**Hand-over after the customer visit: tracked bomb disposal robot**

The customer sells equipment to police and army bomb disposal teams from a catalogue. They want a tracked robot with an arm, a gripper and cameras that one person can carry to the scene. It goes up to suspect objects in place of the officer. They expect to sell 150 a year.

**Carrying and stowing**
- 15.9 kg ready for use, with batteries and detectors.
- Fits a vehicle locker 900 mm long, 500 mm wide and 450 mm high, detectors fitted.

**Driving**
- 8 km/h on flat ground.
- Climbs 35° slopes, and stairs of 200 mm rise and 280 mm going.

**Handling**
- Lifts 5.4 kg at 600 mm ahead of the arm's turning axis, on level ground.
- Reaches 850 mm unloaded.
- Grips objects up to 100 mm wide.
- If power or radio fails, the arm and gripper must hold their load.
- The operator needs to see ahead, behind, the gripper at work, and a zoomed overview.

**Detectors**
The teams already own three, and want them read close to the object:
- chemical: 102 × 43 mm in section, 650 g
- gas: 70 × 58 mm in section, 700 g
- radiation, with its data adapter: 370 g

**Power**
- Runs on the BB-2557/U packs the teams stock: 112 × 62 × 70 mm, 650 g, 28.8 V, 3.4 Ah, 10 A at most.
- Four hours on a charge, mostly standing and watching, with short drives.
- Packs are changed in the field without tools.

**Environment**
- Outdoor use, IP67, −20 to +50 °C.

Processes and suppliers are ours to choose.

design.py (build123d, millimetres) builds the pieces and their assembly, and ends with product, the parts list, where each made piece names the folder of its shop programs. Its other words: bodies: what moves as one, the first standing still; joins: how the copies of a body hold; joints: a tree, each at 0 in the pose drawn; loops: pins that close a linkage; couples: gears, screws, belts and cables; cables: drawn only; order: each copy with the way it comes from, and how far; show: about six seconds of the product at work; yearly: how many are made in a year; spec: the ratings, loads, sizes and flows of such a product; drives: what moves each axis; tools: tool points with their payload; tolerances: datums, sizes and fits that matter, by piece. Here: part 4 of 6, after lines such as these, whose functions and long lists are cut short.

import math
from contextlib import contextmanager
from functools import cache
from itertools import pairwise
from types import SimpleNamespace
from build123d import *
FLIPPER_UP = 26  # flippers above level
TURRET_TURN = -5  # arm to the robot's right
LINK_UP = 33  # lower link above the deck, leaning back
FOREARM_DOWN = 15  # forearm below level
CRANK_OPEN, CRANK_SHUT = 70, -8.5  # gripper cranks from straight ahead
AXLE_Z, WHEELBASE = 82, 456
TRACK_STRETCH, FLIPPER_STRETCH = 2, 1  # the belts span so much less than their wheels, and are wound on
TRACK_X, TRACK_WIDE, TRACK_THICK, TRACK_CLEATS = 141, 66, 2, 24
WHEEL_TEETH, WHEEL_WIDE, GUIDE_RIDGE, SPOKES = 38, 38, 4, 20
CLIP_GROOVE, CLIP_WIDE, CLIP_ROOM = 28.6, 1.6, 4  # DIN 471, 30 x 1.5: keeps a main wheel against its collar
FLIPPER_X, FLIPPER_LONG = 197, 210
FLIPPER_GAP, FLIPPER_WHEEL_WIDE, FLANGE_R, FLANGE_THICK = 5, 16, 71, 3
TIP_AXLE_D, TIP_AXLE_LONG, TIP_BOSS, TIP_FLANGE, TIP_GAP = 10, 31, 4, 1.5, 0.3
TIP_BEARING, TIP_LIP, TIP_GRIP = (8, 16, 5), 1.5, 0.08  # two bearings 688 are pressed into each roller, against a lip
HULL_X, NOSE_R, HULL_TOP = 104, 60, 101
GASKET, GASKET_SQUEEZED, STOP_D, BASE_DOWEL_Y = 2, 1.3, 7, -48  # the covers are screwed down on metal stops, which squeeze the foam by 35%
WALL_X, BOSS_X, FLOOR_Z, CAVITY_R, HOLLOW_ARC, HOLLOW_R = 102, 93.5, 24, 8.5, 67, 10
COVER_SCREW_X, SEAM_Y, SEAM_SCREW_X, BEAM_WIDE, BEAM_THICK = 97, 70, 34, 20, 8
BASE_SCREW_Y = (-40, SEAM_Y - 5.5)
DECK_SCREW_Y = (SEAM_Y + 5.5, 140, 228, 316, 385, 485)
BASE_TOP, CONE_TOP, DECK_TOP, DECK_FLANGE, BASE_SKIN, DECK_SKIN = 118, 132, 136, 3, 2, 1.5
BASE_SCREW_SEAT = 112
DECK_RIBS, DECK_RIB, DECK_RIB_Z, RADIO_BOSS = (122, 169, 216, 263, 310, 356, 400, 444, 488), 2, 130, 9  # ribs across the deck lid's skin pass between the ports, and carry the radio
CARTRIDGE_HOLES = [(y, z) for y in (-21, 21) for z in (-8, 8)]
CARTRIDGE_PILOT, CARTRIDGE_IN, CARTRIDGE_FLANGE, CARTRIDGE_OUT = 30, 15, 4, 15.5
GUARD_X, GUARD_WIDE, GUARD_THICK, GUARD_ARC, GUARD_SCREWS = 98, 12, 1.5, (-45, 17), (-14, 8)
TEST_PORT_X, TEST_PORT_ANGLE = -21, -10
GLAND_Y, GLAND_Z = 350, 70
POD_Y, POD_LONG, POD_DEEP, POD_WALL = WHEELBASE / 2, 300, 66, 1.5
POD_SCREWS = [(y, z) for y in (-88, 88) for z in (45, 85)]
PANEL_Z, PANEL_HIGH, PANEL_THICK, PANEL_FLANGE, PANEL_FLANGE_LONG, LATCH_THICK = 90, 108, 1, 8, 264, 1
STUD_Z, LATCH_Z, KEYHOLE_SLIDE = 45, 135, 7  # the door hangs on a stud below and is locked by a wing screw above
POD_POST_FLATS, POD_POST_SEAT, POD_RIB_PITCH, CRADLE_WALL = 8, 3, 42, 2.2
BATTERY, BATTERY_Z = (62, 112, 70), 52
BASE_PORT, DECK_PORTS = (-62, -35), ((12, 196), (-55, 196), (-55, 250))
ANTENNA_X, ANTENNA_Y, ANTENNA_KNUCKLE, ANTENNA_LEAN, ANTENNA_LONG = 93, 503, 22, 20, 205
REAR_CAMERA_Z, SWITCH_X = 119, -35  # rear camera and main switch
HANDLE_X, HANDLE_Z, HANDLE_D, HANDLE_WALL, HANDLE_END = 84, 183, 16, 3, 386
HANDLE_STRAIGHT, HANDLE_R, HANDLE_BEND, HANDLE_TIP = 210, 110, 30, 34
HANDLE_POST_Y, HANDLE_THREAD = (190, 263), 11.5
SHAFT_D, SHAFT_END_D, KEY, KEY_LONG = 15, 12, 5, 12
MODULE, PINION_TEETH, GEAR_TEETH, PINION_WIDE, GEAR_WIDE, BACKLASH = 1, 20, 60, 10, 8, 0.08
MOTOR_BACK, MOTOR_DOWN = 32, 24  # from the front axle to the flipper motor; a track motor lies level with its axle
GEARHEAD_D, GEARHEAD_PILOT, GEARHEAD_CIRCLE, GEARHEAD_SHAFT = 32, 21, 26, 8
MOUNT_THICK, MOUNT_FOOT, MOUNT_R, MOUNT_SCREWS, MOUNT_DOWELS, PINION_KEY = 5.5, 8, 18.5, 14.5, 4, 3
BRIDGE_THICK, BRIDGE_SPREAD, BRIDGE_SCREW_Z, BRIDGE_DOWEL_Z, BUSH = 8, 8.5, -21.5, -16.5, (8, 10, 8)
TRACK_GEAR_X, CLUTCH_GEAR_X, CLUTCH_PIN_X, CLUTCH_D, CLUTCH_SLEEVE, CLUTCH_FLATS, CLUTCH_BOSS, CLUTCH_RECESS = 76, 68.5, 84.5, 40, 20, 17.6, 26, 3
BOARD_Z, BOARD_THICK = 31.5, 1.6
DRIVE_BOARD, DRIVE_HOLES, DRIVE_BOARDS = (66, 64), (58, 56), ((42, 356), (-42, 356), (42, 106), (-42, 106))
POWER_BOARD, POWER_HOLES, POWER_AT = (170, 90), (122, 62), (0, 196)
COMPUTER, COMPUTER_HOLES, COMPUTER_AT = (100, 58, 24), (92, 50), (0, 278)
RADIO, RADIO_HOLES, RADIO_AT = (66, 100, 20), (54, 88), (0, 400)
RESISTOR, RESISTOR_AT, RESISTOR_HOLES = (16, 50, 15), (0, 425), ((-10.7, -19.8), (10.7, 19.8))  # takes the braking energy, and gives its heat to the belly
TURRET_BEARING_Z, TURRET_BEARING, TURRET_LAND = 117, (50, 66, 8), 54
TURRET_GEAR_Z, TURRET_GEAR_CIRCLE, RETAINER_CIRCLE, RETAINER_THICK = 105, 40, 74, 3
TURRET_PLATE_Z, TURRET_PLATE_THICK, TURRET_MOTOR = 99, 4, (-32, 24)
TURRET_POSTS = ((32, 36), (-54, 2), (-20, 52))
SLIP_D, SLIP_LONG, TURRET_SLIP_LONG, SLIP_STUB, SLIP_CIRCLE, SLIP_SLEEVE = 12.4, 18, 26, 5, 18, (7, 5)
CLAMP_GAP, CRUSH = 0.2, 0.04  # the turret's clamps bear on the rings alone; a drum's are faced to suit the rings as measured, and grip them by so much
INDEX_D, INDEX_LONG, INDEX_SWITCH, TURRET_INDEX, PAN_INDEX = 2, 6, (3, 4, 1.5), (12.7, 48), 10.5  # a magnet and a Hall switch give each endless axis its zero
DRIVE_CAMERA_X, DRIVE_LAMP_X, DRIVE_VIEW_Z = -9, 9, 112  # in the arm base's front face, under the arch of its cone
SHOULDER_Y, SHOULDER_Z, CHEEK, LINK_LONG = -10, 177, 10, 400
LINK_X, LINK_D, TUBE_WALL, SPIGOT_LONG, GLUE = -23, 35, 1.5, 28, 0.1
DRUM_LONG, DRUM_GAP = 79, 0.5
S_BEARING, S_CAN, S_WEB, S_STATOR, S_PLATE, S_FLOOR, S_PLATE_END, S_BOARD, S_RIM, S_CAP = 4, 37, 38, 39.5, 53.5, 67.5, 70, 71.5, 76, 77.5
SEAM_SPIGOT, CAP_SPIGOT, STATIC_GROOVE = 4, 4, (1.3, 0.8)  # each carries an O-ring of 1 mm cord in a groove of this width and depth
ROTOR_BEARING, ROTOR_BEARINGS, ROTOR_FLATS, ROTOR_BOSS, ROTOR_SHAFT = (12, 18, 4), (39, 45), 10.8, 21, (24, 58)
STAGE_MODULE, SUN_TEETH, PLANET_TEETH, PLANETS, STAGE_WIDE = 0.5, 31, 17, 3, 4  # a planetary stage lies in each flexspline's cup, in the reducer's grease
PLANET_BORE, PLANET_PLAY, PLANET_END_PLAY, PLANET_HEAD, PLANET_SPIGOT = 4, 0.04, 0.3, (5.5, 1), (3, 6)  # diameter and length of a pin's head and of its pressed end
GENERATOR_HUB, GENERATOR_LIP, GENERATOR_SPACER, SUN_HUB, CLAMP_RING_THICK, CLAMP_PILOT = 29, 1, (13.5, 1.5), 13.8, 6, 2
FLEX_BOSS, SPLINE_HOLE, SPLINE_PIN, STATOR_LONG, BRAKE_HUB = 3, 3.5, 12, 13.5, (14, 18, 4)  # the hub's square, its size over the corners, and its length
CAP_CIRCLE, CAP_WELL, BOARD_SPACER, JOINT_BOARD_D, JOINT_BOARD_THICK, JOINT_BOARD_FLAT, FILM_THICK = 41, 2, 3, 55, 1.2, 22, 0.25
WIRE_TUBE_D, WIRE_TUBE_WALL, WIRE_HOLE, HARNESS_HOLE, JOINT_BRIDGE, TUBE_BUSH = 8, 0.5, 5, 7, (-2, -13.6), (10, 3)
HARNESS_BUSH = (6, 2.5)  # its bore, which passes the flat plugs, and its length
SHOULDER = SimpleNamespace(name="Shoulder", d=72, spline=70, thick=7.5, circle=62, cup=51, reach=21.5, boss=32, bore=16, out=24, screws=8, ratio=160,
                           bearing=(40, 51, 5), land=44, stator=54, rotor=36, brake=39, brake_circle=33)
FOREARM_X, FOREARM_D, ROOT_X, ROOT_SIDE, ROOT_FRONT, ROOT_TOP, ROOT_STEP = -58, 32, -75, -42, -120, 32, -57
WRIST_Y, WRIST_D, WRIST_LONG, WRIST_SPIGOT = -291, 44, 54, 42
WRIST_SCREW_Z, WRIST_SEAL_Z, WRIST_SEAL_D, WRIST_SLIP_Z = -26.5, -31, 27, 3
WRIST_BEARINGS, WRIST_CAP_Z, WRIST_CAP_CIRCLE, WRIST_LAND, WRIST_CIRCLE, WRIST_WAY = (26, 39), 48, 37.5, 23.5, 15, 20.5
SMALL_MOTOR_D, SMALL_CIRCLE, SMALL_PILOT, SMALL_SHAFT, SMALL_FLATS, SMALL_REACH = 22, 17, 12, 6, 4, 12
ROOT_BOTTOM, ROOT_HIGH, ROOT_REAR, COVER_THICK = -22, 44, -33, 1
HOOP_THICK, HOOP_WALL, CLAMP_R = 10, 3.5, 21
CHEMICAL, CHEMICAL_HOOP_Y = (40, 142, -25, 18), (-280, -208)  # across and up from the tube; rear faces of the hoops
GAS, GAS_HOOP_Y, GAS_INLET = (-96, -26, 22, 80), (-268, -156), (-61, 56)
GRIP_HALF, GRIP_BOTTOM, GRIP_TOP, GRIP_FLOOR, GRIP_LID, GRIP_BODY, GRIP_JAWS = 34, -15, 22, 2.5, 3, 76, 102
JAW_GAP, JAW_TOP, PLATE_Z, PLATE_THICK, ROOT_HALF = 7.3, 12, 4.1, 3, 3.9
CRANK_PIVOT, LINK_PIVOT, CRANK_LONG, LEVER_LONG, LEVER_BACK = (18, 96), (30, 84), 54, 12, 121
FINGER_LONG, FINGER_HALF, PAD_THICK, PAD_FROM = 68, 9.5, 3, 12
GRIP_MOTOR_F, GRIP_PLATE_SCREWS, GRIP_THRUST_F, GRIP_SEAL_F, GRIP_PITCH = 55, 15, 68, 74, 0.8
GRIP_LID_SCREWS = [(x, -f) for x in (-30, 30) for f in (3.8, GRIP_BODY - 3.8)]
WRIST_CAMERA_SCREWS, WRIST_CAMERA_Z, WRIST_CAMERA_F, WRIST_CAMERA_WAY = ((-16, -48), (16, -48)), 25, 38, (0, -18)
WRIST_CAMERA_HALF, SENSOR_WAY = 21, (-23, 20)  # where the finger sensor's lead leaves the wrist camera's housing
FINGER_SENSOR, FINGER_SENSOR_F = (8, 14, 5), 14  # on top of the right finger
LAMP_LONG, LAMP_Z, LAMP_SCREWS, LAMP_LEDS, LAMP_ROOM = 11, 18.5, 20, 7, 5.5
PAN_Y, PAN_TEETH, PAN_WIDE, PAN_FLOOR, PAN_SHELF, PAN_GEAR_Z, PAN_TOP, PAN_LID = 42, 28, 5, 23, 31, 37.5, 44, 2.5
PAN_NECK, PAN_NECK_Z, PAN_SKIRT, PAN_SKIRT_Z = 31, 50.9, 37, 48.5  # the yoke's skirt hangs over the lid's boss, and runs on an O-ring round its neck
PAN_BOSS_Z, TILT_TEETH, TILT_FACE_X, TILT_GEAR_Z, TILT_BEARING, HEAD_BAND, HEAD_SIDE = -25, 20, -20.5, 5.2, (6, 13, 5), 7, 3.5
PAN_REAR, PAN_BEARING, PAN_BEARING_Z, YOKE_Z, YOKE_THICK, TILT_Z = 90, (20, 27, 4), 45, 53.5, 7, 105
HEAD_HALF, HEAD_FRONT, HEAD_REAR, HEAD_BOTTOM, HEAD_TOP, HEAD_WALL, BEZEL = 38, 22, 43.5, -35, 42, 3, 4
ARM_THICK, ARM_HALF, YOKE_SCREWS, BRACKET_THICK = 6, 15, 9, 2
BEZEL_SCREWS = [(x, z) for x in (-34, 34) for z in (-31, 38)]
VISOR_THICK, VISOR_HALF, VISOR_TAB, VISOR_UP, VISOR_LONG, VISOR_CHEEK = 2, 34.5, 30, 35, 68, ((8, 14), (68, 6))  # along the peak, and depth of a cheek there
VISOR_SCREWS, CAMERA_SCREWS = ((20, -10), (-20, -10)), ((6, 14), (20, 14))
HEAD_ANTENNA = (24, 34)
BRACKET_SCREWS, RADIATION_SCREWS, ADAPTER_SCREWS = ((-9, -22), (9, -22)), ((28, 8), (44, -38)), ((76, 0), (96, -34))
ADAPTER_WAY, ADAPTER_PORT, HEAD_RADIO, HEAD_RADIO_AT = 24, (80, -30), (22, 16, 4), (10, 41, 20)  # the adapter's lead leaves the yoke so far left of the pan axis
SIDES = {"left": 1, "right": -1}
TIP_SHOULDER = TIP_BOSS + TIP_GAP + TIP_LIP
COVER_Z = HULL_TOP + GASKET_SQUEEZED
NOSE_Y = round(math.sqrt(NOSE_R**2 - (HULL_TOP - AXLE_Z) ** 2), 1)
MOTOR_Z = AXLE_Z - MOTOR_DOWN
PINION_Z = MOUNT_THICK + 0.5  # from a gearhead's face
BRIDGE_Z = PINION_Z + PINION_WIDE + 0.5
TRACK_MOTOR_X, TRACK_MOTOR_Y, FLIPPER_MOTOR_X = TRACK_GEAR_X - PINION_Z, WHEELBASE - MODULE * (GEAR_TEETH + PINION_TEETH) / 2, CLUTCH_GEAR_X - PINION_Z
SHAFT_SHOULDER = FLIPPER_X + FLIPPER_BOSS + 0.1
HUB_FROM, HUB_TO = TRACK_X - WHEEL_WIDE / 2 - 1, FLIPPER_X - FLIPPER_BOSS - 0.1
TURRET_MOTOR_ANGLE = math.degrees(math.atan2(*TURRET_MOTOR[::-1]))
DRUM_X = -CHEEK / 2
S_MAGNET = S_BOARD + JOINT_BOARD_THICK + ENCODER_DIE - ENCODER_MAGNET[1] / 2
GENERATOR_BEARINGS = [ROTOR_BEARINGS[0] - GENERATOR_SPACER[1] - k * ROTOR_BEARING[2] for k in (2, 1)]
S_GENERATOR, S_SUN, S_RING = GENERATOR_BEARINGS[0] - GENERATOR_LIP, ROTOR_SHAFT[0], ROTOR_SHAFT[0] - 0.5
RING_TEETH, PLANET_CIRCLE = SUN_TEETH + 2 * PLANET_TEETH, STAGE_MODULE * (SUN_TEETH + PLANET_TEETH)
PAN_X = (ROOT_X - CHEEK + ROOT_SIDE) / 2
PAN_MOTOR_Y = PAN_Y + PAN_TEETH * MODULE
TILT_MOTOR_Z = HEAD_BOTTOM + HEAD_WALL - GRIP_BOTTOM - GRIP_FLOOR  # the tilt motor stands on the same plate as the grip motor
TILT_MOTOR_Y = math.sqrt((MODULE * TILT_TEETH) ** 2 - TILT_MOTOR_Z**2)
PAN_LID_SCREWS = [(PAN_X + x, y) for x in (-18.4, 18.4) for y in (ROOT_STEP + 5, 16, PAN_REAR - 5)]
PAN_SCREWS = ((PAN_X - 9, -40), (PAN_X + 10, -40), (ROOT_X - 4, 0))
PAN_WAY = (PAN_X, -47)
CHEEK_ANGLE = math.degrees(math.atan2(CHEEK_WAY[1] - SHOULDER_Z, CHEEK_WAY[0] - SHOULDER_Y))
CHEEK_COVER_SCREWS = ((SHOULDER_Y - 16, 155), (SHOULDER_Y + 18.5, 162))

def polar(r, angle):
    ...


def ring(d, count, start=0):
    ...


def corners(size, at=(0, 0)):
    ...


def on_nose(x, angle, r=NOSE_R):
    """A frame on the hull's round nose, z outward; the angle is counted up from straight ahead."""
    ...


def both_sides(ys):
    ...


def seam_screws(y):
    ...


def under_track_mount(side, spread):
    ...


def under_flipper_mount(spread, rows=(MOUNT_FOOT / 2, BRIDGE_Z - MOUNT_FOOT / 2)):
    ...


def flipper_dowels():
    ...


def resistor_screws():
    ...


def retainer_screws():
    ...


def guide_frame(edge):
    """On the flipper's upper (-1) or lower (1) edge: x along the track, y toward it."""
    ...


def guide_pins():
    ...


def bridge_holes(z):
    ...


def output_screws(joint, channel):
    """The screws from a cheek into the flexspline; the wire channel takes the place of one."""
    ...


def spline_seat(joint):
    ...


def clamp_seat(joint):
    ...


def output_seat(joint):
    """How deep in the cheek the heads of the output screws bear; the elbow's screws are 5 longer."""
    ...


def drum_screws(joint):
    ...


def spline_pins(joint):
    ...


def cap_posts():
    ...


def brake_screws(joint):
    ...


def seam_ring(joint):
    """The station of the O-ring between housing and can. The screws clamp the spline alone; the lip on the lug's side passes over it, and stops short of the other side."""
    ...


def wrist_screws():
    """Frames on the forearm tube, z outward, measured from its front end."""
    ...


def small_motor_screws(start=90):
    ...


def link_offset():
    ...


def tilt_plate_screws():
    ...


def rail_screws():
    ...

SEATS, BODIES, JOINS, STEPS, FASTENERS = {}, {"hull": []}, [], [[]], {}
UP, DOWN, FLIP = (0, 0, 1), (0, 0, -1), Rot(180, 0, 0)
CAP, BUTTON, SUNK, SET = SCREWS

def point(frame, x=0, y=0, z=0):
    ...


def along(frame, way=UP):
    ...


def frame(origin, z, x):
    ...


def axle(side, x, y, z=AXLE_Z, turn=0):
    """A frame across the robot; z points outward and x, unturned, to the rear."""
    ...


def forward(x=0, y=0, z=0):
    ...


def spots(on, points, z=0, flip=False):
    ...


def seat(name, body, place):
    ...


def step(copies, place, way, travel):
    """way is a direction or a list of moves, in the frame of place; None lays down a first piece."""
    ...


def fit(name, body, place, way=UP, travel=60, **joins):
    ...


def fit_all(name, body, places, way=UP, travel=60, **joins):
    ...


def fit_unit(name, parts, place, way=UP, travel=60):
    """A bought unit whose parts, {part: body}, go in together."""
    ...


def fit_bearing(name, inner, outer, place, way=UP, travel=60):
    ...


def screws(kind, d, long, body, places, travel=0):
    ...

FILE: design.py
def sealed_screws(d, long, places, kind=BUTTON, body="hull", travel=0):
    """Screws that pierce a watertight skin, each on a bonded seal."""
    fit_all(f"Bonded seal M{d}", body, places)
    screws(kind, d, long, body, [place * Pos(0, 0, 1) for place in places], travel)


def dowels(d, long, body, places, way=UP, travel=0, **joins):
    FASTENERS[f"Dowel pin {d}x{long}"] = f"ISO2338 {d}x{long}"
    return fit_all(f"Dowel pin {d}x{long}", body, places, way, travel or long + 12, **joins)


def join(how, *pairs):
    JOINS.extend([a, b, how] for a, b in pairs)


@contextmanager
def aside(group, place=Location(), way=UP, travel=100):
    """What is fitted inside is built on the bench, and then goes in as one."""
    STEPS.append([])
    yield
    steps = STEPS.pop()
    STEPS[-1].append({"group": group, "steps": steps})
    step([f"@{group}"], place, way, travel)


JOINTS, COUPLES, LOOPS, DRIVES = [], [], [], []


def hinge(name, on, place, way=UP, moves=None, **more):
    JOINTS.append({"name": name, "type": "hinge", "on": on, "moves": moves or name, "at": point(place), "axis": along(place, way), **more})


def drive(joint, motor, rated, peak, speed, brake=False):
    DRIVES.append({"joint": joint, "by": motor[:2], "rated": rated, "peak": peak, "speed": speed, "brake": brake})


def pinion_turn(toward, gear_turn, gear=GEAR_TEETH, pinion=PINION_TEETH):
    """Turns a pinion so that it meshes; toward is the angle from the gear's axis to the pinion's."""
    return toward + 180 + 180 / pinion + (toward - gear_turn) * gear / pinion


WORLD = Location()
FLIPPER_TURN = 180 - FLIPPER_UP
TURRET = Rot(0, 0, TURRET_TURN)
LINK = TURRET * Pos(0, SHOULDER_Y, SHOULDER_Z) * Rot(LINK_UP, 0, 0)
FOREARM = LINK * Pos(0, LINK_LONG, 0) * Rot(FOREARM_DOWN - LINK_UP, 0, 0)
SHOULDER_DRUM = LINK * frame((DRUM_X, 0, 0), (-1, 0, 0), (0, 1, 0))
SHOULDER_CHEEK = TURRET * frame((DRUM_X, SHOULDER_Y, SHOULDER_Z), (-1, 0, 0), (0, *polar(1, CHEEK_ANGLE)))
ELBOW_DRUM = LINK * frame((ROOT_X, LINK_LONG, 0), (1, 0, 0), (0, -1, 0))
ELBOW_CHEEK = FOREARM * frame((ROOT_X, 0, 0), (1, 0, 0), (0, -1, 0))
WRIST = FOREARM * forward(FOREARM_X, WRIST_Y)
GRIPPER = FOREARM * Pos(FOREARM_X, WRIST_Y - WRIST_LONG, 0)
PAN = FOREARM * Pos(PAN_X, PAN_Y, 0)
HEAD = PAN * Pos(0, 0, TILT_Z)
LEFT_ARM = HEAD * frame((HEAD_HALF + 1, 0, 0), (1, 0, 0), (0, 1, 0))
RIGHT_ARM = HEAD * frame((-HEAD_HALF - 1, 0, 0), (-1, 0, 0), (0, -1, 0))
GRIP_STROKE = LEVER_LONG * (math.cos(math.radians(CRANK_OPEN - LEVER_BACK)) - math.cos(math.radians(CRANK_SHUT - LEVER_BACK)))
GRIP_TURNS = round(360 * GRIP_STROKE / GRIP_PITCH)


def drive_board_seat(at):
    return Pos(*at, BOARD_Z) * Rot(0, 0, 180 * (at[1] > POD_Y))


def fit_cartridge(side, y, rotor, shaft=None):
    """The flipper shaft, if its seat is given, is pressed in on the bench while an anvil still reaches the bearing; it then takes the cartridge in with it."""
    place, (overhang, travel) = axle(side, HULL_X, y), (60, 100) if shaft is None else (140, 360)
    with aside(f"cartridge {len(SEATS.get('Bearing cartridge', [])) + 1}", place, travel=travel):
        cartridge = fit("Bearing cartridge", "hull", place, None)
        bearings = [fit_bearing("Axle bearing", rotor, "hull", place * Pos(0, 0, 2))]
        fit("Cartridge O-ring", "hull", place * Pos(0, 0, -0.5), DOWN)
        if shaft is not None:
            fit("Flipper shaft", rotor, shaft, travel=overhang, press=bearings[0][0])  # h5, a push fit in all its bearings
        fit("Shaft seal", "hull", place * Pos(0, 0, CARTRIDGE_OUT - 6), travel=overhang, press=cartridge)
        if y:
            fit("Axle spacer", rotor, place * Pos(0, 0, 5 - CARTRIDGE_IN), DOWN)
            bearings.append(fit_bearing("Hub bearing", rotor, "hull", place * Pos(0, 0, -CARTRIDGE_IN), DOWN))
        join("press", *((outer, cartridge) for _, outer in bearings))
    screws(CAP, 4, 10, "hull", spots(place, CARTRIDGE_HOLES, CARTRIDGE_FLANGE))
    return [inner for inner, _ in bearings]


def fit_gearmotor(name, rotor, place, turn):
    """A gearmotor and its pinion, on the mount that stands at place."""
    turned_in = place * Rot(0, 0, turn)
    motor = [seat(name, "hull", place), seat(f"{name} shaft", rotor, turned_in)]
    step(motor, place, DOWN, 40)
    screws(SUNK, 3, 12, "hull", spots(place, ring(GEARHEAD_CIRCLE, 4, 45), MOUNT_THICK))
    return motor, fit("Pinion", rotor, turned_in * Pos(0, 0, PINION_Z), glue=motor[1])


def fit_from_below(stand, dowel_long, dowel_places, screw_long, screw_places):
    belly = AXLE_Z - NOSE_R
    dowels(3, dowel_long, "hull", spots(WORLD, dowel_places, belly + 0.5), DOWN, press=stand)
    sealed_screws(4, screw_long, spots(WORLD, screw_places, belly, True))


def fit_main_wheel(body, side, y, hub):
    wheel = fit("Main wheel", body, axle(side, TRACK_X, y), DOWN, 100, press=hub)
    fit("Wheel circlip", body, axle(side, TRACK_X - WHEEL_WIDE / 2 + CLIP_ROOM - 1.5, y), DOWN, 100, snap=hub)
    return wheel


def fit_track_drive(name, side):
    body, turn = f"{name} track", 60 * side
    rings = fit_cartridge(side, WHEELBASE, body)
    place = axle(side, TRACK_GEAR_X, WHEELBASE, turn=turn)
    with aside(f"{name} rear wheel", place):
        shaft = fit("Rear axle", body, place * Pos(0, 0, 0.2), None)
        wheel = fit_main_wheel(body, side, WHEELBASE, shaft)
        fit("Seal sleeve", body, axle(side, HULL_X + 9, WHEELBASE), DOWN, 80, glue=shaft)
    join("press", *((inner, shaft) for inner in rings))
    fit("Key", body, place * Pos(0, 0, KEY_LONG / 2 + 0.8), (1, 0, 0), press=shaft)
    gear = fit("Axle gear", body, place, [(0, 0, -16), (100, 0, 0)])
    fit("Axle washer", body, place * Pos(0, 0, -2), [(0, 0, -6), (100, 0, 0)])
    screws(BUTTON, 5, 10, body, [place * Pos(0, 0, -2) * FLIP])
    rotor, stand_seat = f"{name} track motor", axle(side, TRACK_MOTOR_X, TRACK_MOTOR_Y, turn=90 - 90 * side)
    with aside(rotor, WORLD, [(0, -6, 0), (0, 0, 120)]):  # the pinion slides sideways into the gear's teeth
        stand = fit("Motor mount", "hull", stand_seat, None)
        motor, pinion = fit_gearmotor("Track gearmotor", rotor, stand_seat, pinion_turn(180, turn) - 90 + 90 * side)
    fit_from_below(stand, 8, under_track_mount(side, MOUNT_DOWELS), 12, under_track_mount(side, MOUNT_SCREWS))
    hinge(rotor, "hull", stand_seat, (0, 0, side))
    hinge(body, "hull", axle(1, side * TRACK_X, WHEELBASE))
    COUPLES.append({"follows": rotor, "drive": body, "ratio": -GEAR_TEETH / PINION_TEETH, "between": [pinion, gear]})
    drive(body, motor, 4.7, 9, 2190, True)  # 0.32 and 0.61 N m at the motor, 5.8 x 3 to 1, 85% efficient; 10 km/h. A slope of 40 degrees asks 4.2 N m
    return wheel


def fit_flipper_drive():
    shaft, (left_ring,) = "Flipper shaft-1", fit_cartridge(SIDES["left"], 0, "flippers")
    reader = axle(-1, BOSS_X - 16.5, 0)
    _, rotor = fit_unit("Flipper encoder", {"housing": "hull", "rotor": "flippers"}, reader, [(0, 0, -12), (0, -80, 0)])
    screws(CAP, 3, 16, "hull", spots(reader, [(y, 0) for y, _ in CARTRIDGE_HOLES[::2]], 7, True))
    stand_seat = axle(1, FLIPPER_MOTOR_X, MOTOR_BACK, MOTOR_Z)
    bridge_seat = stand_seat * Pos(0, 0, BRIDGE_Z)
    with aside("flipper motor", WORLD, [(0, 0, 1), (-10, 0, 0), (0, 0, 120)]):
        stand = fit("Flipper mount", "hull", stand_seat, None)
        motor, pinion = fit_gearmotor("Flipper gearmotor", "flipper motor", stand_seat, pinion_turn(math.degrees(math.atan2(-MOTOR_DOWN, MOTOR_BACK)), FLIPPER_TURN))
        dowels(3, 10, "hull", spots(bridge_seat, bridge_holes(BRIDGE_DOWEL_Z), -5), press=stand)
        bridge = fit("Pinion bridge", "hull", bridge_seat)
        fit("Pinion bush", "hull", bridge_seat, press=bridge)
        screws(BUTTON, 4, 16, "hull", spots(bridge_seat, bridge_holes(BRIDGE_SCREW_Z), BRIDGE_THICK))
    fit_from_below(stand, 16, flipper_dowels(), 20, under_flipper_mount(MOUNT_SCREWS))
    hinge("flipper motor", "hull", stand_seat)
    place = axle(1, CLUTCH_GEAR_X, 0, turn=FLIPPER_TURN)
    flats = place * Rot(0, 0, 90)
    with aside("clutch", WORLD, [(0, -MOTOR_BACK / 4, MOTOR_DOWN / 4), (0, 0, 80)]):
        hub = fit("Clutch hub", "flippers", flats, None)
        fit("Friction washer", "flippers", place * Pos(0, 0, PINION_WIDE - CLUTCH_RECESS), DOWN)
        gear = fit("Clutch gear", "flippers", place, DOWN)
        for part, z in (("Friction washer", 1.5), ("Clutch plate", 4.5), ("Disc spring", 7), ("Lock nut", 13)):
            fit(part, "flippers", flats * Pos(0, 0, CLUTCH_RECESS - z), DOWN)
    fit_cartridge(SIDES["right"], 0, "flippers", axle(1, 0, 0, turn=FLIPPER_TURN))
    join("press", (shaft, left_ring))
    join("glue", (shaft, rotor))
    dowels(5, CLUTCH_BOSS, "flippers", [place * frame((-CLUTCH_BOSS / 2, 0, CLUTCH_PIN_X - CLUTCH_GEAR_X), (1, 0, 0), (0, 1, 0))], [(0, 0, 27), (-60, 0, 0)], press=hub)
    hinge("flippers", "hull", axle(1, 0, 0))
    COUPLES.append({"follows": "flipper motor", "drive": "flippers", "ratio": -GEAR_TEETH / PINION_TEETH, "between": [pinion, gear]})
    drive("flippers", motor, 16, 32, 45, True)
    return shaft


def fit_electronics():
    for name, place, pattern in (*(("Drive board", drive_board_seat(at), DRIVE_HOLES) for at in DRIVE_BOARDS), ("Power board", Pos(*POWER_AT, BOARD_Z), POWER_HOLES)):
        fit(name, "hull", place, travel=90)
        screws(CAP, 3, 6, "hull", spots(place, corners(pattern), BOARD_THICK), 90)
    fit("Computer", "hull", Pos(*COMPUTER_AT, BOARD_Z), travel=90)
    screws(CAP, 3, 8, "hull", spots(WORLD, corners(COMPUTER_HOLES, COMPUTER_AT), BOARD_Z + 3), 90)
    for side in SIDES.values():
        place = axle(side, HULL_X, GLAND_Y, GLAND_Z)
        fit("Cable gland", "hull", place)
        fit("Gland nut", "hull", place * Pos(0, 0, WALL_X - HULL_X) * FLIP, travel=20)
        fit("Nose guard", "hull", Pos(side * GUARD_X, 0, AXLE_Z), (0, -1, 0))
        screws(BUTTON, 3, 6, "hull", [on_nose(side * GUARD_X, angle, NOSE_R + GUARD_THICK).location for angle in GUARD_SCREWS])
    sealed_screws(4, 6, [on_nose(TEST_PORT_X, TEST_PORT_ANGLE).location])


def fit_tip_roller(body, tip, way):
    end, wide = tip * Rot(90 - 90 * way, 0, 0), TIP_BEARING[2]
    shoulder = end * Pos(0, 0, TIP_SHOULDER)
    with aside(body, end, travel=60):
        roller = fit("Tip roller", body, end * Pos(0, 0, TIP_BOSS + TIP_GAP), None)
        for z in (0, wide):
            join("press", (fit_bearing("Tip bearing", "flippers", body, shoulder * Pos(0, 0, z))[1], roller))
    fit("Washer M5", "flippers", shoulder * Pos(0, 0, 2 * wide))
    screws(BUTTON, 5, 8, "flippers", [shoulder * Pos(0, 0, 2 * wide + 1)])
    hinge(body, "flippers", tip)
    return {body: roller}


def fit_brake_resistor():  # on heat sink compound
    fit("Brake resistor", "hull", Pos(*RESISTOR_AT, FLOOR_Z), travel=90)
    sealed_screws(3, 8, spots(WORLD, resistor_screws(), AXLE_Z - NOSE_R, True))
    fit_all("Nut M3", "hull", spots(WORLD, resistor_screws(), FLOOR_Z + 2), travel=90)


def fit_belt(name, cord, body, place, way, travel):
    with aside(f"{name.lower()} {len(SEATS.get(name, [])) + 1}", place, way, travel):
        tape, belt = fit(cord, body, place, None), seat(name, body, place)
        STEPS[-1].append({"put": [belt], "in_place": "poured"})
    join("overmould", (belt, tape))
    return belt

def fit_side(name, side, rear_wheel, shaft):
    """Pod, battery, front wheel, main track and flipper of one side."""
    front, idler = f"{name} front wheel", f"{name} idler wheel"
    pod_seat = Pos(side * HULL_X, POD_Y, 0) * Rot(0, 0, 90 - 90 * side)
    outward = pod_seat * Plane.YZ.location
    posts = [(0, STUD_Z), (0, LATCH_Z)]
    with aside(f"{name} pod", outward):
        fit("Side pod", "hull", outward, None)
        fit_all("Pod post", "hull", spots(outward, posts, POD_POST_SEAT), travel=80)
        screws(SUNK, 4, 10, "hull", spots(outward, posts, 0, True))
    fit_all("Washer M4", "hull", spots(outward, POD_SCREWS, POD_WALL), travel=90)
    screws(BUTTON, 4, 8, "hull", spots(outward, POD_SCREWS, POD_WALL + 0.8), 90)
    fit("Seal sleeve", "flippers", axle(side, HULL_X + 9, 0), travel=120, glue=shaft)
    place = axle(side, HUB_FROM, 0)
    with aside(front, place, travel=120):
        hub = fit("Front hub", front, place, None)
        wheel = fit_main_wheel(front, side, 0, hub)
        for z, way in ((0, DOWN), (HUB_TO - HUB_FROM - 5, UP)):
            inner, outer = fit_bearing("Hub bearing", "flippers", front, place * Pos(0, 0, z), way)
            join("press", (outer, hub), (inner, shaft))
    track = fit_belt("Main track", "Track cord", "hull", axle(1, side * TRACK_X, TRACK_STRETCH / 2), (0, 0, side), 120)
    cell = pod_seat * Pos(POD_WALL, 0, BATTERY_Z + BATTERY[2] / 2) * Rot(90 - 90 * side, 0, 0) * Pos(0, 0, -BATTERY[2] / 2)
    battery = fit("Battery", "hull", cell, (1, 0, 0), 100)
    plug_seat = frame((side * (HULL_X + POD_WALL + BATTERY[0] / 2), POD_Y + BATTERY[1] / 2, BATTERY_Z + BATTERY[2] / 2), (0, 1, 0), (side, 0, 0))
    fit("Battery plug", "hull", plug_seat, [(0, 0, 8), (80, 0, 0)], press=battery)
    door_x = HULL_X + POD_DEEP + PANEL_THICK
    fit("Door stud", "hull", outward * Pos(0, STUD_Z, POD_DEEP), travel=20)
    with aside(f"{name} side panel", WORLD, [(0, KEYHOLE_SLIDE, 0), (60 * side, 0, 0)]):
        panel = fit("Side panel", "hull", axle(-side, -door_x, POD_Y, PANEL_Z), None)
        fit("Battery pad", "hull", outward * Pos(0, BATTERY_Z + BATTERY[2] / 2, POD_DEEP) * FLIP, glue=panel)
        fit("Latch plate", "hull", axle(1, side * (door_x + LATCH_THICK / 2) - LATCH_THICK / 2, POD_Y, 0), (0, 0, side), glue=panel)
    fit("Door latch", "hull", outward * Pos(0, LATCH_Z, POD_DEEP + PANEL_THICK + LATCH_THICK), travel=20)
    plate_seat = axle(1, side * FLIPPER_X, 0, turn=FLIPPER_TURN)
    pulley = fit("Flipper wheel", front, axle(-side, FLIPPER_GAP - FLIPPER_X, 0), DOWN, press=hub)
    tip = plate_seat * Pos(FLIPPER_LONG, 0, 0)
    with aside(f"{name} flipper", plate_seat, (0, 0, side)):
        plate = fit("Flipper plate", "flippers", plate_seat, None)
        for part, edge in (("Flipper guide", -1), ("Flipper skid", 1)):
            fit(part, "flippers", plate_seat * guide_frame(edge), (0, 1, 0))
            dowels(3, 12, "flippers", spots(plate_seat * guide_frame(edge), guide_pins(), -6), travel=40, press=plate)
        fit("Tip axle", "flippers", tip, press=plate)
        rollers = fit_tip_roller(f"{name} inner roller", tip, -side)
    belt = fit_belt("Flipper track", "Flipper cord", "flippers", plate_seat, (0, 0, side), 60)
    rollers |= fit_tip_roller(f"{name} outer roller", tip, side)
    place = axle(side, SHAFT_SHOULDER, 0)
    with aside(idler, place):
        idler_hub = fit("Idler hub", idler, place, None)
        idler_wheel = fit("Flipper wheel", idler, axle(side, FLIPPER_X + FLIPPER_GAP, 0), DOWN, press=idler_hub)
        join("press", (fit_bearing("Idler bearing", "flippers", idler, place)[1], idler_hub))
    fit("Hub cap", "flippers", place * Pos(0, 0, 6))
    screws(CAP, 6, 12, "flippers", [place * Pos(0, 0, 8.5)])
    hinge(front, "hull", axle(1, side * TRACK_X, 0))
    hinge(idler, "flippers", plate_seat)
    COUPLES.append({"follows": front, "drive": f"{name} track", "between": [wheel, rear_wheel], "belt": track})
    for follower, copy in {idler: idler_wheel, **rollers}.items():
        COUPLES.append({"follows": follower, "drive": front, "between": [copy, pulley], "belt": belt})


def fit_port(name, at, top, wall):
    fit(name, "hull", Pos(*at, top))
    fit("Port nut", "hull", Pos(*at, top - wall) * FLIP, travel=40)


def fit_gasket():
    fit("Cross beam", "hull", Pos(0, SEAM_Y, HULL_TOP - BEAM_THICK))
    dowels(4, 10, "hull", spots(WORLD, both_sides([BASE_DOWEL_Y]), HULL_TOP - 4), press="Hull-1")
    fit("Hull gasket", "hull", Pos(0, 0, HULL_TOP), glue="Hull-1")


def fit_deck():
    """It goes on last, once the arm base's leads are plugged into the boards under it."""
    with aside("deck"):
        fit("Deck lid", "hull", WORLD, None)
        for k, at in enumerate(DECK_PORTS):
            fit_port("Payload port" if k else "Payload plug", at, DECK_TOP, DECK_SKIN)
        fit("Radio", "hull", Pos(*RADIO_AT, DECK_RIB_Z), DOWN)
        sealed_screws(3, 12, spots(WORLD, corners(RADIO_HOLES, RADIO_AT), DECK_TOP))
        for name, x in (("Camera", 0), ("Main switch", SWITCH_X)):
            fit(name, "hull", frame((x, WHEELBASE + NOSE_Y, REAR_CAMERA_Z), (0, 1, 0), (1, 0, 0)))
        posts = [(HANDLE_X, y) for y in HANDLE_POST_Y]
        fit_all("Handle post", "hull", spots(WORLD, posts, DECK_TOP))
        end = Pos(HANDLE_X, HANDLE_END, HANDLE_Z)
        handle = fit("Handle", "hull", end)
        screws(CAP, 5, 65, "hull", spots(WORLD, posts, HANDLE_Z + HANDLE_D / 2))
        fit("Handle grip", "hull", end * forward(), DOWN, 120, glue=handle)
        nose = end * Pos(0, -HANDLE_STRAIGHT, -HANDLE_R) * Rot(HANDLE_BEND, 0, 0) * forward(0, -HANDLE_TIP, HANDLE_R)
        fit("Handle plug", "hull", nose, travel=10, press=handle)
    sealed_screws(3, 20, spots(WORLD, both_sides(DECK_SCREW_Y[:1]), COVER_Z + DECK_FLANGE), CAP, travel=50)
    sealed_screws(3, 10, spots(WORLD, both_sides(DECK_SCREW_Y[1:]) + seam_screws(DECK_SCREW_Y[0]), COVER_Z + DECK_FLANGE), CAP, travel=45)
    fit_all("Antenna", "hull", spots(WORLD, [(side * ANTENNA_X, ANTENNA_Y) for side in SIDES.values()], DECK_TOP))


def fit_turret():
    plate_seat, motor_seat = Pos(0, 0, TURRET_PLATE_Z), Pos(*TURRET_MOTOR, TURRET_PLATE_Z)
    slip = plate_seat * Pos(0, 0, TURRET_PLATE_THICK)
    turned_in = motor_seat * Rot(0, 0, pinion_turn(TURRET_MOTOR_ANGLE, TURRET_TURN))
    with aside("arm base", travel=120):
        base = fit("Arm base", "hull", WORLD, None)
        fit_port("Payload port", BASE_PORT, BASE_TOP, BASE_SKIN)
        for name, x in (("Camera", DRIVE_CAMERA_X), ("Drive lamp", DRIVE_LAMP_X)):
            fit(name, "hull", forward(x, -NOSE_Y, DRIVE_VIEW_Z))
        fit("Turret O-ring", "hull", Pos(0, 0, TURRET_BEARING_Z + TURRET_BEARING[2] + 1.05), DOWN)
        fit("Pinion bush", "hull", Pos(*TURRET_MOTOR, TURRET_BEARING_Z), DOWN, press=base)
        fit_bearing("Turret bearing", "turret", "hull", Pos(0, 0, TURRET_BEARING_Z), DOWN)
        fit("Turret retainer", "hull", Pos(0, 0, TURRET_BEARING_Z - RETAINER_THICK), DOWN)
        screws(CAP, 3, 8, "hull", spots(WORLD, retainer_screws(), TURRET_BEARING_Z - RETAINER_THICK, True), 30)
        turret = fit("Turret", "turret", TURRET)
        fit("Rotor sleeve", "turret", slip * Pos(0, 0, TURRET_SLIP_LONG + 0.5), DOWN, press=turret)  # turns the slip ring's rotor, and lets it be drawn out
        fit("Index magnet", "turret", TURRET * Pos(*polar(*TURRET_INDEX), TURRET_BEARING_Z - 1) * FLIP, glue=turret)
        gear = fit("Turret gear", "turret", TURRET * Pos(0, 0, TURRET_GEAR_Z), DOWN)
        screws(CAP, 4, 12, "turret", spots(TURRET, ring(TURRET_GEAR_CIRCLE, 6), TURRET_BEARING_Z - 4, True), 30)
        with aside("turret drive", way=DOWN):
            plate = fit("Turret plate", "hull", plate_seat, None)
            motor = [seat("Turret gearmotor", "hull", motor_seat), seat("Turret gearmotor shaft", "turret motor", turned_in)]
            step(motor, WORLD, DOWN, 40)
            screws(SUNK, 3, 10, "hull", spots(motor_seat, ring(GEARHEAD_CIRCLE, 4, 45), TURRET_PLATE_THICK))
            pinion = fit("Pinion", "turret motor", turned_in * Pos(0, 0, 4.5), glue=motor[1])
            fit_unit("Turret slip ring", {"housing": "hull", "rotor": "turret"}, slip)
            fit("Index switch", "hull", slip * Rot(0, 0, TURRET_INDEX[1]) * Pos(TURRET_INDEX[0] + 1, 0), glue=plate)
            screws(CAP, 2, 6, "hull", spots(slip, ring(SLIP_CIRCLE, 3, 30), 2), 40)
        screws(CAP, 4, 10, "hull", spots(plate_seat, TURRET_POSTS, 0, True))
    for long, places in ((20, both_sides(BASE_SCREW_Y[:1])), (30, both_sides(BASE_SCREW_Y[1:])), (16, seam_screws(BASE_SCREW_Y[1]))):
        sealed_screws(4, long, spots(WORLD, places, BASE_SCREW_SEAT), CAP)
    hinge("turret", "hull", Pos(0, 0, TURRET_BEARING_Z))
    hinge("turret motor", "hull", motor_seat)
    COUPLES.append({"follows": "turret motor", "drive": "turret", "ratio": -GEAR_TEETH / PINION_TEETH, "between": [pinion, gear]})
    drive("turret", motor, 12, 20, 30, True)  # a knock on the arm turns the brake before it harms the teeth


def fit_drum(joint, drum, cheek, carrier, holder):
    """One strain-wave joint, built onto its cheek; the drum belongs to the lower link."""
    name, link, rotor_body, generator_body = joint.name, "lower link", f"{joint.name.lower()} rotor", f"{joint.name.lower()} generator"
    at = lambda z: drum * Pos(0, 0, z)
    clear = lambda out: [(0, 0, out), (0, -90, 0) if joint is SHOULDER else (0, 0, 40)]

    def fit_lug(piece, s, face, way):
        """The pins that take the spline's torque, and the harness's socket in the spigot."""
        fit_all("Spring pin", link, spots(drum, spline_pins(joint), face - SPLINE_PIN / 2), way, press=piece)
        mouth = drum * frame((joint.d / 2 + 3 + SPIGOT_LONG, 0, s), (1, 0, 0), (0, 1, 0))
        fit("Link plug", link, mouth, press=fit("Link socket", link, mouth, glue=piece))

    with aside(f"{name.lower()} bearing", drum, clear(12)):
        housing = fit(f"{name} housing", link, drum, None)
        if joint is SHOULDER:
            fit_lug(housing, DRUM_X - LINK_X, spline_seat(joint), UP)
        else:
            fit(f"{name} seam O-ring", link, at(seam_ring(joint)))
        fit(f"{name} O-ring", link, at(S_BEARING - 1.3))  # greased
        fit_bearing(f"{name} bearing", carrier, link, at(S_BEARING))
        fit(f"{name} sleeve", link, drum)
        flange = fit(f"{name} flange", carrier, cheek)
    spline, cup = seat(f"{name} circular spline", link, drum), seat(f"{name} flexspline", carrier, cheek)
    step([spline, cup], drum, UP, 80)
    with aside(f"{name.lower()} ring gear", drum, travel=80):
        clamp = fit(f"{name} clamp ring", carrier, cheek * Pos(0, 0, clamp_seat(joint)), None)
        ring_gear = fit("Ring gear", carrier, at(S_RING), press=clamp)
    screws(CAP, 5, 20 if joint is SHOULDER else 25, carrier, spots(cheek, output_screws(joint, 0), output_seat(joint) - CHEEK, True))
    with aside(f"{name.lower()} motor", drum, clear(18.5)):
        can = fit(f"{name} motor can", link, drum, None)
        if joint is SHOULDER:
            fit(f"{name} seam O-ring", link, at(seam_ring(joint)), DOWN)
        else:
            fit_lug(can, LINK_X - ROOT_X, S_CAN, DOWN)
        with aside(f"{name.lower()} rotor shaft", drum):
            shaft = fit("Rotor shaft", rotor_body, drum, None)
            near, far = (fit_bearing("Rotor bearing", rotor_body, link, at(z), way) for z, way in zip(ROTOR_BEARINGS, (DOWN, UP)))
        motor = fit_unit(name, {"stator": link, "rotor": rotor_body}, drum)
        join("press", (near[0], shaft), (far[0], shaft))
        join("glue", (near[1], can), (motor[0], can), (motor[1], shaft))
        fit("Generator spacer", rotor_body, at(ROTOR_BEARINGS[0] - GENERATOR_SPACER[1]), DOWN)
        with aside(f"{name.lower()} planet carrier", drum, DOWN):
            generator, planets = fit(f"{name} wave generator", generator_body, drum, None), {}
            for k, centre in enumerate(ring(PLANET_CIRCLE, PLANETS)):
                body, pin = f"{name.lower()} planet {k + 1}", drum * Pos(*centre, S_GENERATOR)
                place = pin * Pos(0, 0, -STAGE_WIDE - PLANET_END_PLAY / 2) * Rot(0, 0, pinion_turn(360 * k / PLANETS, 0, SUN_TEETH, PLANET_TEETH))
                planets[body] = fit("Planet gear", body, place, DOWN), place
                fit("Planet pin", generator_body, pin, DOWN, press=generator)
            for z in GENERATOR_BEARINGS:
                inner, outer = fit_bearing("Rotor bearing", rotor_body, generator_body, at(z))
                join("glue", (inner, shaft), (outer, generator))
        sun = fit("Sun gear", rotor_body, at(S_SUN), DOWN, glue=shaft)
        fit("Brake hub", rotor_body, drum, glue=shaft)
    with aside(f"{name.lower()} brake", drum, clear(26)):
        plate = fit(f"{name} brake plate", link, drum, None)
        fit("Tube bush", link, at(S_PLATE_END - TUBE_BUSH[1]), press=plate)
        fit_unit(f"{name} brake", {"magnet": link, "disc": rotor_body}, drum, DOWN)
        screws(SUNK, 3, 6, link, spots(drum, brake_screws(joint), S_PLATE_END))
    screws(CAP, 3, 35, link, spots(drum, drum_screws(joint), S_PLATE + 2.5), 60)
    tube = fit("Wire tube", carrier, cheek, travel=90, glue=flange)
    fit("Harness bush", carrier, cheek * Pos(0, 0, -HARNESS_BUSH[1]), DOWN, 20, glue=holder)
    fit("Encoder magnet", carrier, at(S_MAGNET), glue=tube)
    fit("Board insulator", link, at(S_PLATE_END), glue=plate)
    fit("Thermal pad", link, drum * Pos(*JOINT_BRIDGE, S_PLATE_END), glue=plate)
    fit("Joint board", link, at(S_BOARD))
    fit_all("Board spacer", link, spots(drum, cap_posts(), S_BOARD + JOINT_BOARD_THICK))
    with aside(f"{name.lower()} cap", drum, clear(14)):
        fit(f"{name} cap", link, drum, None)
        fit(f"{name} seam O-ring", link, at(S_RIM + CLAMP_GAP - CAP_SPIGOT / 2), DOWN)
    sealed_screws(3, 10, spots(drum, cap_posts(), DRUM_LONG - CAP_WELL), body=link)
    rolled = RING_TEETH * (1 + 1 / joint.ratio)  # teeth in a turn of the wave generator, as the ring gear turns back with the flexspline
    COUPLES.append({"follows": generator_body, "drive": name.lower(), "ratio": -joint.ratio if joint is SHOULDER else joint.ratio, "between": [generator, cup], "unit": True})
    hinge(generator_body, link, at(GENERATOR_BEARINGS[1]))
    for body, (planet, place) in planets.items():
        COUPLES.append({"follows": body, "drive": generator_body, "ratio": -rolled / PLANET_TEETH, "between": [planet, ring_gear], "planet": True})
        hinge(body, generator_body, place)
    COUPLES.append({"follows": rotor_body, "drive": generator_body, "ratio": 1 + rolled / SUN_TEETH, "between": [sun, planet], "planet": True})
    hinge(rotor_body, link, at(ROTOR_BEARINGS[0]))
    return SimpleNamespace(housing=housing, can=can, motor=motor)


def fit_cheek_cover():
    fit("Cheek cover", "turret", TURRET * Plane.YZ.offset(CHEEK / 2).location, travel=20)
    screws(BUTTON, 2.5, 6, "turret", spots(TURRET * Plane.YZ.location, CHEEK_COVER_SCREWS, CHEEK / 2 + COVER_THICK))


def fit_wrist():
    near, far = WRIST_BEARINGS
    at = lambda z: WRIST * Pos(0, 0, z)
    fit("Wrist housing", "forearm", WRIST, None)
    motor = fit_unit("Wrist gearmotor", {"case": "forearm", "shaft": "gripper"}, at(-WRIST_SPIGOT), DOWN)
    screws(CAP, 2, 6, "forearm", spots(WRIST, small_motor_screws(), 3 - WRIST_SPIGOT), 105)
    fit("Spigot O-ring", "forearm", at(WRIST_SEAL_Z), DOWN, 120)
    with aside("wrist spindle", WRIST, travel=120):
        spindle = fit("Wrist spindle", "gripper", WRIST, None)
        fit("Wire sleeve", "gripper", WRIST * frame((3, 0, WRIST_WAY), (1, 0, 0), (0, 1, 0)), glue=spindle)
        bearings = [fit_bearing("Wrist bearing", "gripper", "forearm", at(far), DOWN, 80)]
        fit("Wrist spacer", "forearm", at(near + 7), DOWN, 80)
        bearings.append(fit_bearing("Wrist bearing", "gripper", "forearm", at(near), DOWN, 80))
        fit("Circlip", "gripper", at(near - 1.2), DOWN, snap=spindle)
        stator_ring, rotor_ring = fit_unit("Wrist slip ring", {"housing": "forearm", "rotor": "gripper"}, at(WRIST_SLIP_Z), DOWN, 80)
        fit("Index magnet", "gripper", WRIST * frame((0, -1, 0), (0, -1, 0), (1, 0, 0)), travel=20, glue=spindle)
        fit("Index switch", "forearm", at(WRIST_SLIP_Z) * Rot(0, 0, -70) * Pos(9.4, 0) * FLIP, travel=60, glue=stator_ring)
    join("glue", (rotor_ring, spindle))
    screws(SET, 3, 3, "forearm", [WRIST * frame((0, -18, WRIST_SLIP_Z + 6), (0, -1, 0), (1, 0, 0))])
    join("press", *((inner, spindle) for inner, _ in bearings))
    with aside("wrist cap", WRIST):
        fit("Wrist cap", "forearm", WRIST, None)
        fit("Wrist O-ring", "forearm", at(far + 8.05), DOWN)
    screws(CAP, 2, 8, "forearm", spots(WRIST, ring(WRIST_CAP_CIRCLE, 4, 45), WRIST_CAP_Z + 3.2))
    hinge("wrist", "forearm", at(far), moves="gripper")
    drive("wrist", motor, 3, 4.5, 90, True)


def fit_finger(name, half):
    """A parallelogram of two cranks and two links keeps the finger's pad square to the work."""
    swing = Rot(0, 0, CRANK_OPEN - 90)
    crank, link = (half * Pos(x, -f) * swing for x, f in (CRANK_PIVOT, LINK_PIVOT))
    finger = crank * Pos(CRANK_LONG, 0) * swing.inverse()
    lever, knuckle = crank * Pos(*polar(LEVER_LONG, -LEVER_BACK)), finger * Pos(*link_offset())
    with aside(f"{name} finger", half, (1, 0, 0)):
        root = fit("Finger", f"{name} finger", finger, None)
        fit("Finger pad", f"{name} finger", finger * frame((-7, -PAD_FROM, 0), (-1, 0, 0), (0, -1, 0)), glue=root)
        if name == "right":
            fit("Finger sensor", "right finger", finger * Pos(0, -FINGER_SENSOR_F, -FINGER_HALF) * FLIP, glue=root)
        for part, place, pin in (("link", link, knuckle), ("crank", crank, finger)):
            plates = [fit(f"Grip {part}", f"{name} {part}", place * Pos(0, 0, z), way) for z, way in ((PLATE_Z, UP), (-PLATE_Z - PLATE_THICK, DOWN))]
            dowels(4, 14, f"{name} {part}", [pin * Pos(0, 0, -7)], press=plates)
    dowels(4, 14, f"{name} crank", [lever * Pos(0, 0, -7)], press=plates)
    hinge(f"{name} crank", "gripper", crank)
    hinge(f"{name} link", "gripper", link)
    hinge(f"{name} finger", f"{name} crank", finger)
    LOOPS.append({"between": ["grip nut", f"{name} crank"], "type": "slot", "at": point(lever), "axis": along(half), "along": along(half, (1, 0, 0))})
    LOOPS.append({"between": [f"{name} link", f"{name} finger"], "at": point(knuckle), "axis": along(half)})
    return [crank, link]


def fit_gripper():
    ahead, plate_seat = GRIPPER * forward(), GRIPPER * forward(0, -GRIP_MOTOR_F)
    body = fit("Gripper body", "gripper", GRIPPER, (0, -1, 0))
    fit("Harness bush", "gripper", ahead * Pos(0, 0, 4 - HARNESS_BUSH[1]), travel=20, glue=body)
    screws(CAP, 3, 8, "gripper", spots(ahead, ring(WRIST_CIRCLE, 4, 45), 4))
    with aside("lead screw", GRIPPER, [(0, 38, 0), (0, 0, 60)]):
        screw = fit("Grip screw", "grip screw", ahead, None)
        fit_unit("Thrust bearing", {"shaft washer": "grip screw", "housing washer": "gripper"}, ahead * Pos(0, 0, GRIP_THRUST_F - 0.5))
        fit("Grip O-ring", "grip screw", ahead * Pos(0, 0, GRIP_SEAL_F))
    with aside("grip motor", GRIPPER):
        fit("Grip motor plate", "gripper", plate_seat, None)
        motor = fit_unit("Grip gearmotor", {"case": "gripper", "shaft": "grip screw"}, plate_seat, DOWN)
        screws(CAP, 2, 6, "gripper", spots(plate_seat, small_motor_screws(), 3))
        fit("Thrust washer", "gripper", plate_seat * Pos(0, 0, 3))
    sealed_screws(3, 8, spots(GRIPPER, [(way * GRIP_PLATE_SCREWS, 1 - GRIP_MOTOR_F) for way in (-1, 1)], GRIP_BOTTOM, True), body="gripper")
    fit("Motor driver", "gripper", GRIPPER * frame((GRIP_HALF - 3, -30, 1), (-1, 0, 0), (0, 1, 0)), [(0, 0, 1), (0, -60, 0)], glue=body)
    nut_seat = GRIPPER * Pos(0, -CRANK_PIVOT[1] - LEVER_LONG * math.cos(math.radians(CRANK_OPEN - LEVER_BACK)), 0)
    with aside("fingers", GRIPPER, (0, -1, 0)):
        nut = fit("Grip nut", "grip nut", nut_seat, None)
        pivots = [pivot for name, side in SIDES.items() for pivot in fit_finger(name, GRIPPER * Rot(0, 90 - 90 * side, 0))]
    dowels(4, 24, "gripper", [pivot * Pos(0, 0, -JAW_TOP) for pivot in pivots], DOWN, press=body)
    lamp_seat = GRIPPER * forward(0, -GRIP_BODY, LAMP_Z)
    with aside("gripper lamp", lamp_seat):
        lamp = fit("Gripper lamp", "gripper", lamp_seat, None)
        fit_all("LED", "gripper", spots(lamp_seat, [(-LAMP_LEDS, 0), (LAMP_LEDS, 0)], LAMP_ROOM - 1), DOWN, glue=lamp)
    screws(CAP, 3, 12, "gripper", spots(lamp_seat, [(-LAMP_SCREWS, -0.5), (LAMP_SCREWS, -0.5)], 8))
    top = GRIPPER * Pos(0, 0, GRIP_TOP + GRIP_LID)
    lid = fit("Gripper lid", "gripper", GRIPPER * Pos(0, 0, GRIP_TOP))
    fit("Wire bush", "gripper", GRIPPER * Pos(*WRIST_CAMERA_WAY, GRIP_TOP), glue=lid)
    screws(BUTTON, 2.5, 8, "gripper", spots(top, GRIP_LID_SCREWS))
    housing = fit("Wrist camera housing", "gripper", top)
    fit("Grommet", "gripper", top * frame((-WRIST_CAMERA_HALF, *SENSOR_WAY), (-1, 0, 0), (0, 1, 0)), travel=20, glue=housing)
    screws(CAP, 2.5, 8, "gripper", spots(top, WRIST_CAMERA_SCREWS, 5))
    fit("Camera", "gripper", top * forward(0, -WRIST_CAMERA_F, WRIST_CAMERA_Z))
    hinge("grip", "gripper", ahead * Pos(0, 0, GRIP_BODY), moves="grip screw", range=[0, GRIP_TURNS])
    JOINTS.append({"name": "grip nut", "type": "slide", "on": "gripper", "moves": "grip nut", "at": point(nut_seat), "axis": along(ahead)})
    COUPLES.append({"follows": "grip nut", "drive": "grip", "ratio": -GRIP_PITCH / 360, "between": [nut, screw]})
    drive("grip", motor, 0.5, 0.9, 2400)


def fit_detectors():
    """The hoops are slid onto the forearm tube from its rear end."""
    def hoop(name, y, turn):
        place = FOREARM * forward(FOREARM_X, y)
        fit(name, "forearm", place, DOWN, 200, clamp="Forearm tube-1")
        screws(CAP, 4, 16, "forearm", [place * Rot(0, 0, turn) * frame((-25, 8, HOOP_THICK / 2), (0, 1, 0), (1, 0, 0))])
        return place
    chemical, gas = [hoop("Chemical hoop", CHEMICAL_HOOP_Y[0], 0)], [hoop("Gas front hoop", GAS_HOOP_Y[0], 90)]
    screws(BUTTON, 3, 4, "forearm", [WRIST * face for face in wrist_screws()])
    fit("Chemical detector", "forearm", chemical[0], DOWN, 160)  # each detector lies captive between its two hoops
    chemical.append(hoop("Chemical hoop", CHEMICAL_HOOP_Y[1], 0))
    monitor = fit("Gas detector", "forearm", gas[0], DOWN, 160)
    gas.append(hoop("Gas hoop", GAS_HOOP_Y[1], 90))
    screws(SET, 4, 4, "forearm", [place * frame((GAS[0] - 4, sum(GAS[2:]) / 2, HOOP_THICK / 2), (-1, 0, 0), (0, 1, 0)) for place in gas])
    fit("Inlet filter", "forearm", gas[0] * Pos(*GAS_INLET, 11), press=monitor)  # a Luer taper
    screws(SET, 4, 4, "forearm", [place * frame((sum(CHEMICAL[:2]) / 2, CHEMICAL[3] + 4, HOOP_THICK / 2), (0, 1, 0), (1, 0, 0)) for place in chemical])
    rail = FOREARM * Pos(FOREARM_X + 27, CHEMICAL_HOOP_Y[0], CHEMICAL[3] + HOOP_WALL)
    fit("Detector rail", "forearm", rail)
    screws(CAP, 4, 12, "forearm", spots(rail, rail_screws(), 5))

def fit_head():
    motor_seat, yoke = FOREARM * Pos(PAN_X, PAN_MOTOR_Y, PAN_SHELF), PAN * Pos(0, 0, YOKE_Z)
    housing = fit("Pan housing", "forearm", FOREARM)
    screws(CAP, 3, 8, "forearm", spots(FOREARM, PAN_SCREWS, PAN_SHELF + 3.5), 30)
    fit("Harness bush", "forearm", FOREARM * Pos(*PAN_WAY, PAN_SHELF + 3.5 - HARNESS_BUSH[1]), travel=20, glue=housing)
    turned_in = motor_seat * Rot(0, 0, pinion_turn(90, 0, PAN_TEETH, PAN_TEETH))
    pan_motor = [seat("Pan gearmotor case", "forearm", motor_seat), seat("Pan gearmotor shaft", "pan motor", turned_in)]
    step(pan_motor, motor_seat, DOWN, 60)
    screws(CAP, 2, 8, "forearm", spots(motor_seat, small_motor_screws(), 3.5))
    fit("Motor plug", "forearm", FOREARM * Pos(PAN_X, PAN_MOTOR_Y, PAN_BOSS_Z) * FLIP, press=housing)
    fit("Index switch", "forearm", motor_seat * Rot(0, 0, 150) * Pos(PAN_INDEX + 1, 0, 3.5), glue=housing)
    pinion = fit("Pan pinion", "pan motor", turned_in * Pos(0, 0, PAN_GEAR_Z - PAN_SHELF), glue=pan_motor[1])
    fit("Index magnet", "pan motor", turned_in * Pos(PAN_INDEX, 0, PAN_GEAR_Z - PAN_SHELF - 0.5), glue=pinion)
    fit_unit("Slip ring", {"housing": "forearm", "rotor": "yoke"}, PAN * Pos(0, 0, PAN_FLOOR))
    screws(CAP, 2, 5, "forearm", spots(PAN, ring(SLIP_CIRCLE, 3, 30), PAN_FLOOR + 2), 40)
    with aside("pan lid", PAN):
        lid = fit("Pan lid", "forearm", FOREARM, None)
        bearings = [fit_bearing("Pan bearing", "yoke", "forearm", PAN * Pos(0, 0, PAN_BEARING_Z + k * PAN_BEARING[2])) for k in range(2)]
        fit("Pan O-ring", "forearm", PAN * Pos(0, 0, PAN_NECK_Z + 1.05))
        base = fit("Yoke base", "yoke", yoke)
        fit("Rotor sleeve", "yoke", PAN * Pos(0, 0, PAN_FLOOR + SLIP_LONG + 0.5), DOWN, press=base)
        gear = fit("Pan gear", "yoke", PAN * Pos(0, 0, PAN_GEAR_Z), DOWN, glue=base)
        fit("Wire bush", "yoke", yoke * Pos(0, 0, YOKE_THICK - 6), glue=base)
        join("glue", *((outer, lid) for _, outer in bearings), *((inner, base) for inner, _ in bearings))
    screws(BUTTON, 2.5, 8, "forearm", spots(FOREARM, PAN_LID_SCREWS, PAN_TOP + PAN_LID))
    feet = [(x, YOKE_Z - TILT_Z + YOKE_THICK / 2) for x in (-YOKE_SCREWS, YOKE_SCREWS)]
    arm = fit("Yoke arm", "yoke", LEFT_ARM)
    fit("Wire bush", "yoke", LEFT_ARM * Pos(0, YOKE_Z - TILT_Z + YOKE_THICK - 1.5), glue=arm)
    screws(SUNK, 3, 12, "yoke", spots(LEFT_ARM, feet, ARM_THICK))
    fit("Head bracket", "yoke", LEFT_ARM * Pos(0, 0, ARM_THICK))
    screws(SUNK, 3, 8, "yoke", spots(LEFT_ARM, BRACKET_SCREWS, ARM_THICK + BRACKET_THICK))
    for name, points in (("Radiation detector", RADIATION_SCREWS), ("Detector adapter", ADAPTER_SCREWS)):
        fit(name, "yoke", LEFT_ARM * Pos(0, 0, ARM_THICK + BRACKET_THICK))
        screws(BUTTON, 3, 6, "yoke", spots(LEFT_ARM, points, ARM_THICK, True))
    fit("Adapter plug", "yoke", LEFT_ARM * frame((*ADAPTER_PORT, ARM_THICK + BRACKET_THICK), DOWN, (0, 1, 0)), travel=20)
    tilt_seat, face = HEAD * frame((TILT_FACE_X, TILT_MOTOR_Y, TILT_MOTOR_Z), (-1, 0, 0), (0, -1, 0)), HEAD * forward(0, -HEAD_FRONT)
    walking = tilt_seat * Rot(0, 0, pinion_turn(math.degrees(math.atan2(TILT_MOTOR_Z, -TILT_MOTOR_Y)), 90, TILT_TEETH, TILT_TEETH))
    with aside("head", HEAD, [(-8, 0, 0), (0, 0, 120)]):
        shell = fit("Head shell", "head", HEAD, None)
        fit("Motor driver", "head", HEAD * frame((-14, 12, HEAD_TOP - HEAD_WALL), DOWN, (0, 1, 0)), [(0, 0, 1), (-70, 0, 0)], glue=shell)
        fit("Head radio", "head", HEAD * forward(*HEAD_RADIO_AT), travel=90, glue=shell)
        with aside("tilt motor", HEAD, (0, -1, 0)):
            fit("Grip motor plate", "head", tilt_seat, None)
            tilt_motor = [seat("Tilt gearmotor case", "head", tilt_seat), seat("Tilt gearmotor shaft", "tilt motor", walking)]
            step(tilt_motor, tilt_seat, DOWN, 40)
            screws(CAP, 2, 6, "head", spots(tilt_seat, small_motor_screws(), 3))
            walker = fit("Tilt gear", "tilt motor", walking * Pos(0, 0, TILT_GEAR_Z), glue=tilt_motor[1])
        sealed_screws(3, 8, spots(HEAD, tilt_plate_screws(), HEAD_BOTTOM, True), body="head")
        standing = fit("Tilt gear", "yoke", tilt_seat * Pos(TILT_MOTOR_Y, -TILT_MOTOR_Z, TILT_GEAR_Z) * Rot(0, 0, 90), [(4, 0, 0), (0, -60, 0)])
        rings = []
        for arm_seat in (RIGHT_ARM, LEFT_ARM):
            fit("Tilt O-ring", "head", arm_seat * Pos(0, 0, -6.65), travel=20)
            inner, outer = fit_bearing("Tilt bearing", "yoke", "head", arm_seat * Pos(0, 0, -6))
            join("glue", (outer, shell))
            rings.append(inner)
        fit("Tilt axle", "yoke", RIGHT_ARM * Rot(0, 0, 90), press=rings[0], glue=standing)
        pin = fit("Tilt pin", "yoke", LEFT_ARM * Pos(0, 0, -6), press=rings[1])
        fit("Wire sleeve", "yoke", LEFT_ARM * Pos(0, 0, -2), glue=pin)
        fit("Zoom camera", "head", HEAD, (0, -1, 0), 80)
        sealed_screws(3, 8, spots(HEAD, CAMERA_SCREWS, HEAD_TOP), body="head")
        with aside("bezel", face):
            bezel = fit("Head bezel", "head", face, None)
            fit("Head window", "head", face, DOWN, glue=bezel)
        screws(BUTTON, 2.5, 10, "head", spots(face, BEZEL_SCREWS, BEZEL))
        fit("Visor", "head", HEAD * Pos(0, -HEAD_FRONT - 2, HEAD_TOP))
        fit_all("Washer M3", "head", spots(HEAD, VISOR_SCREWS, HEAD_TOP + VISOR_THICK))
        screws(BUTTON, 3, 5, "head", spots(HEAD, VISOR_SCREWS, HEAD_TOP + VISOR_THICK + 0.5))
        fit("Head antenna", "head", HEAD * Pos(*HEAD_ANTENNA, HEAD_TOP))
    fit("Yoke arm", "yoke", RIGHT_ARM)
    screws(SUNK, 3, 12, "yoke", spots(RIGHT_ARM, feet, ARM_THICK))
    screws(SET, 3, 10, "yoke", [arm * frame((0, tip + 10, 2.2), (0, 1, 0), (1, 0, 0)) for arm, tip in ((LEFT_ARM, SMALL_SHAFT / 2), (RIGHT_ARM, SMALL_FLATS / 2))])
    hinge("pan", "forearm", PAN * Pos(0, 0, PAN_BEARING_Z), moves="yoke")
    hinge("pan motor", "forearm", motor_seat)
    hinge("tilt", "yoke", HEAD, (-1, 0, 0), "head", range=[-45, 90])
    hinge("tilt motor", "head", tilt_seat)
    COUPLES.append({"follows": "tilt motor", "drive": "tilt", "ratio": 1, "between": [walker, standing]})
    COUPLES.append({"follows": "pan motor", "drive": "pan", "ratio": -1, "between": [pinion, gear]})
    drive("pan", pan_motor, 1, 1.6, 90)
    drive("tilt", tilt_motor, 1, 1.6, 90)


def cross_pin(body, place, d, part):
    dowels(4, d, body, [place * frame((-d / 2, 0, 0), (1, 0, 0), (0, 1, 0))], travel=50, press=part)
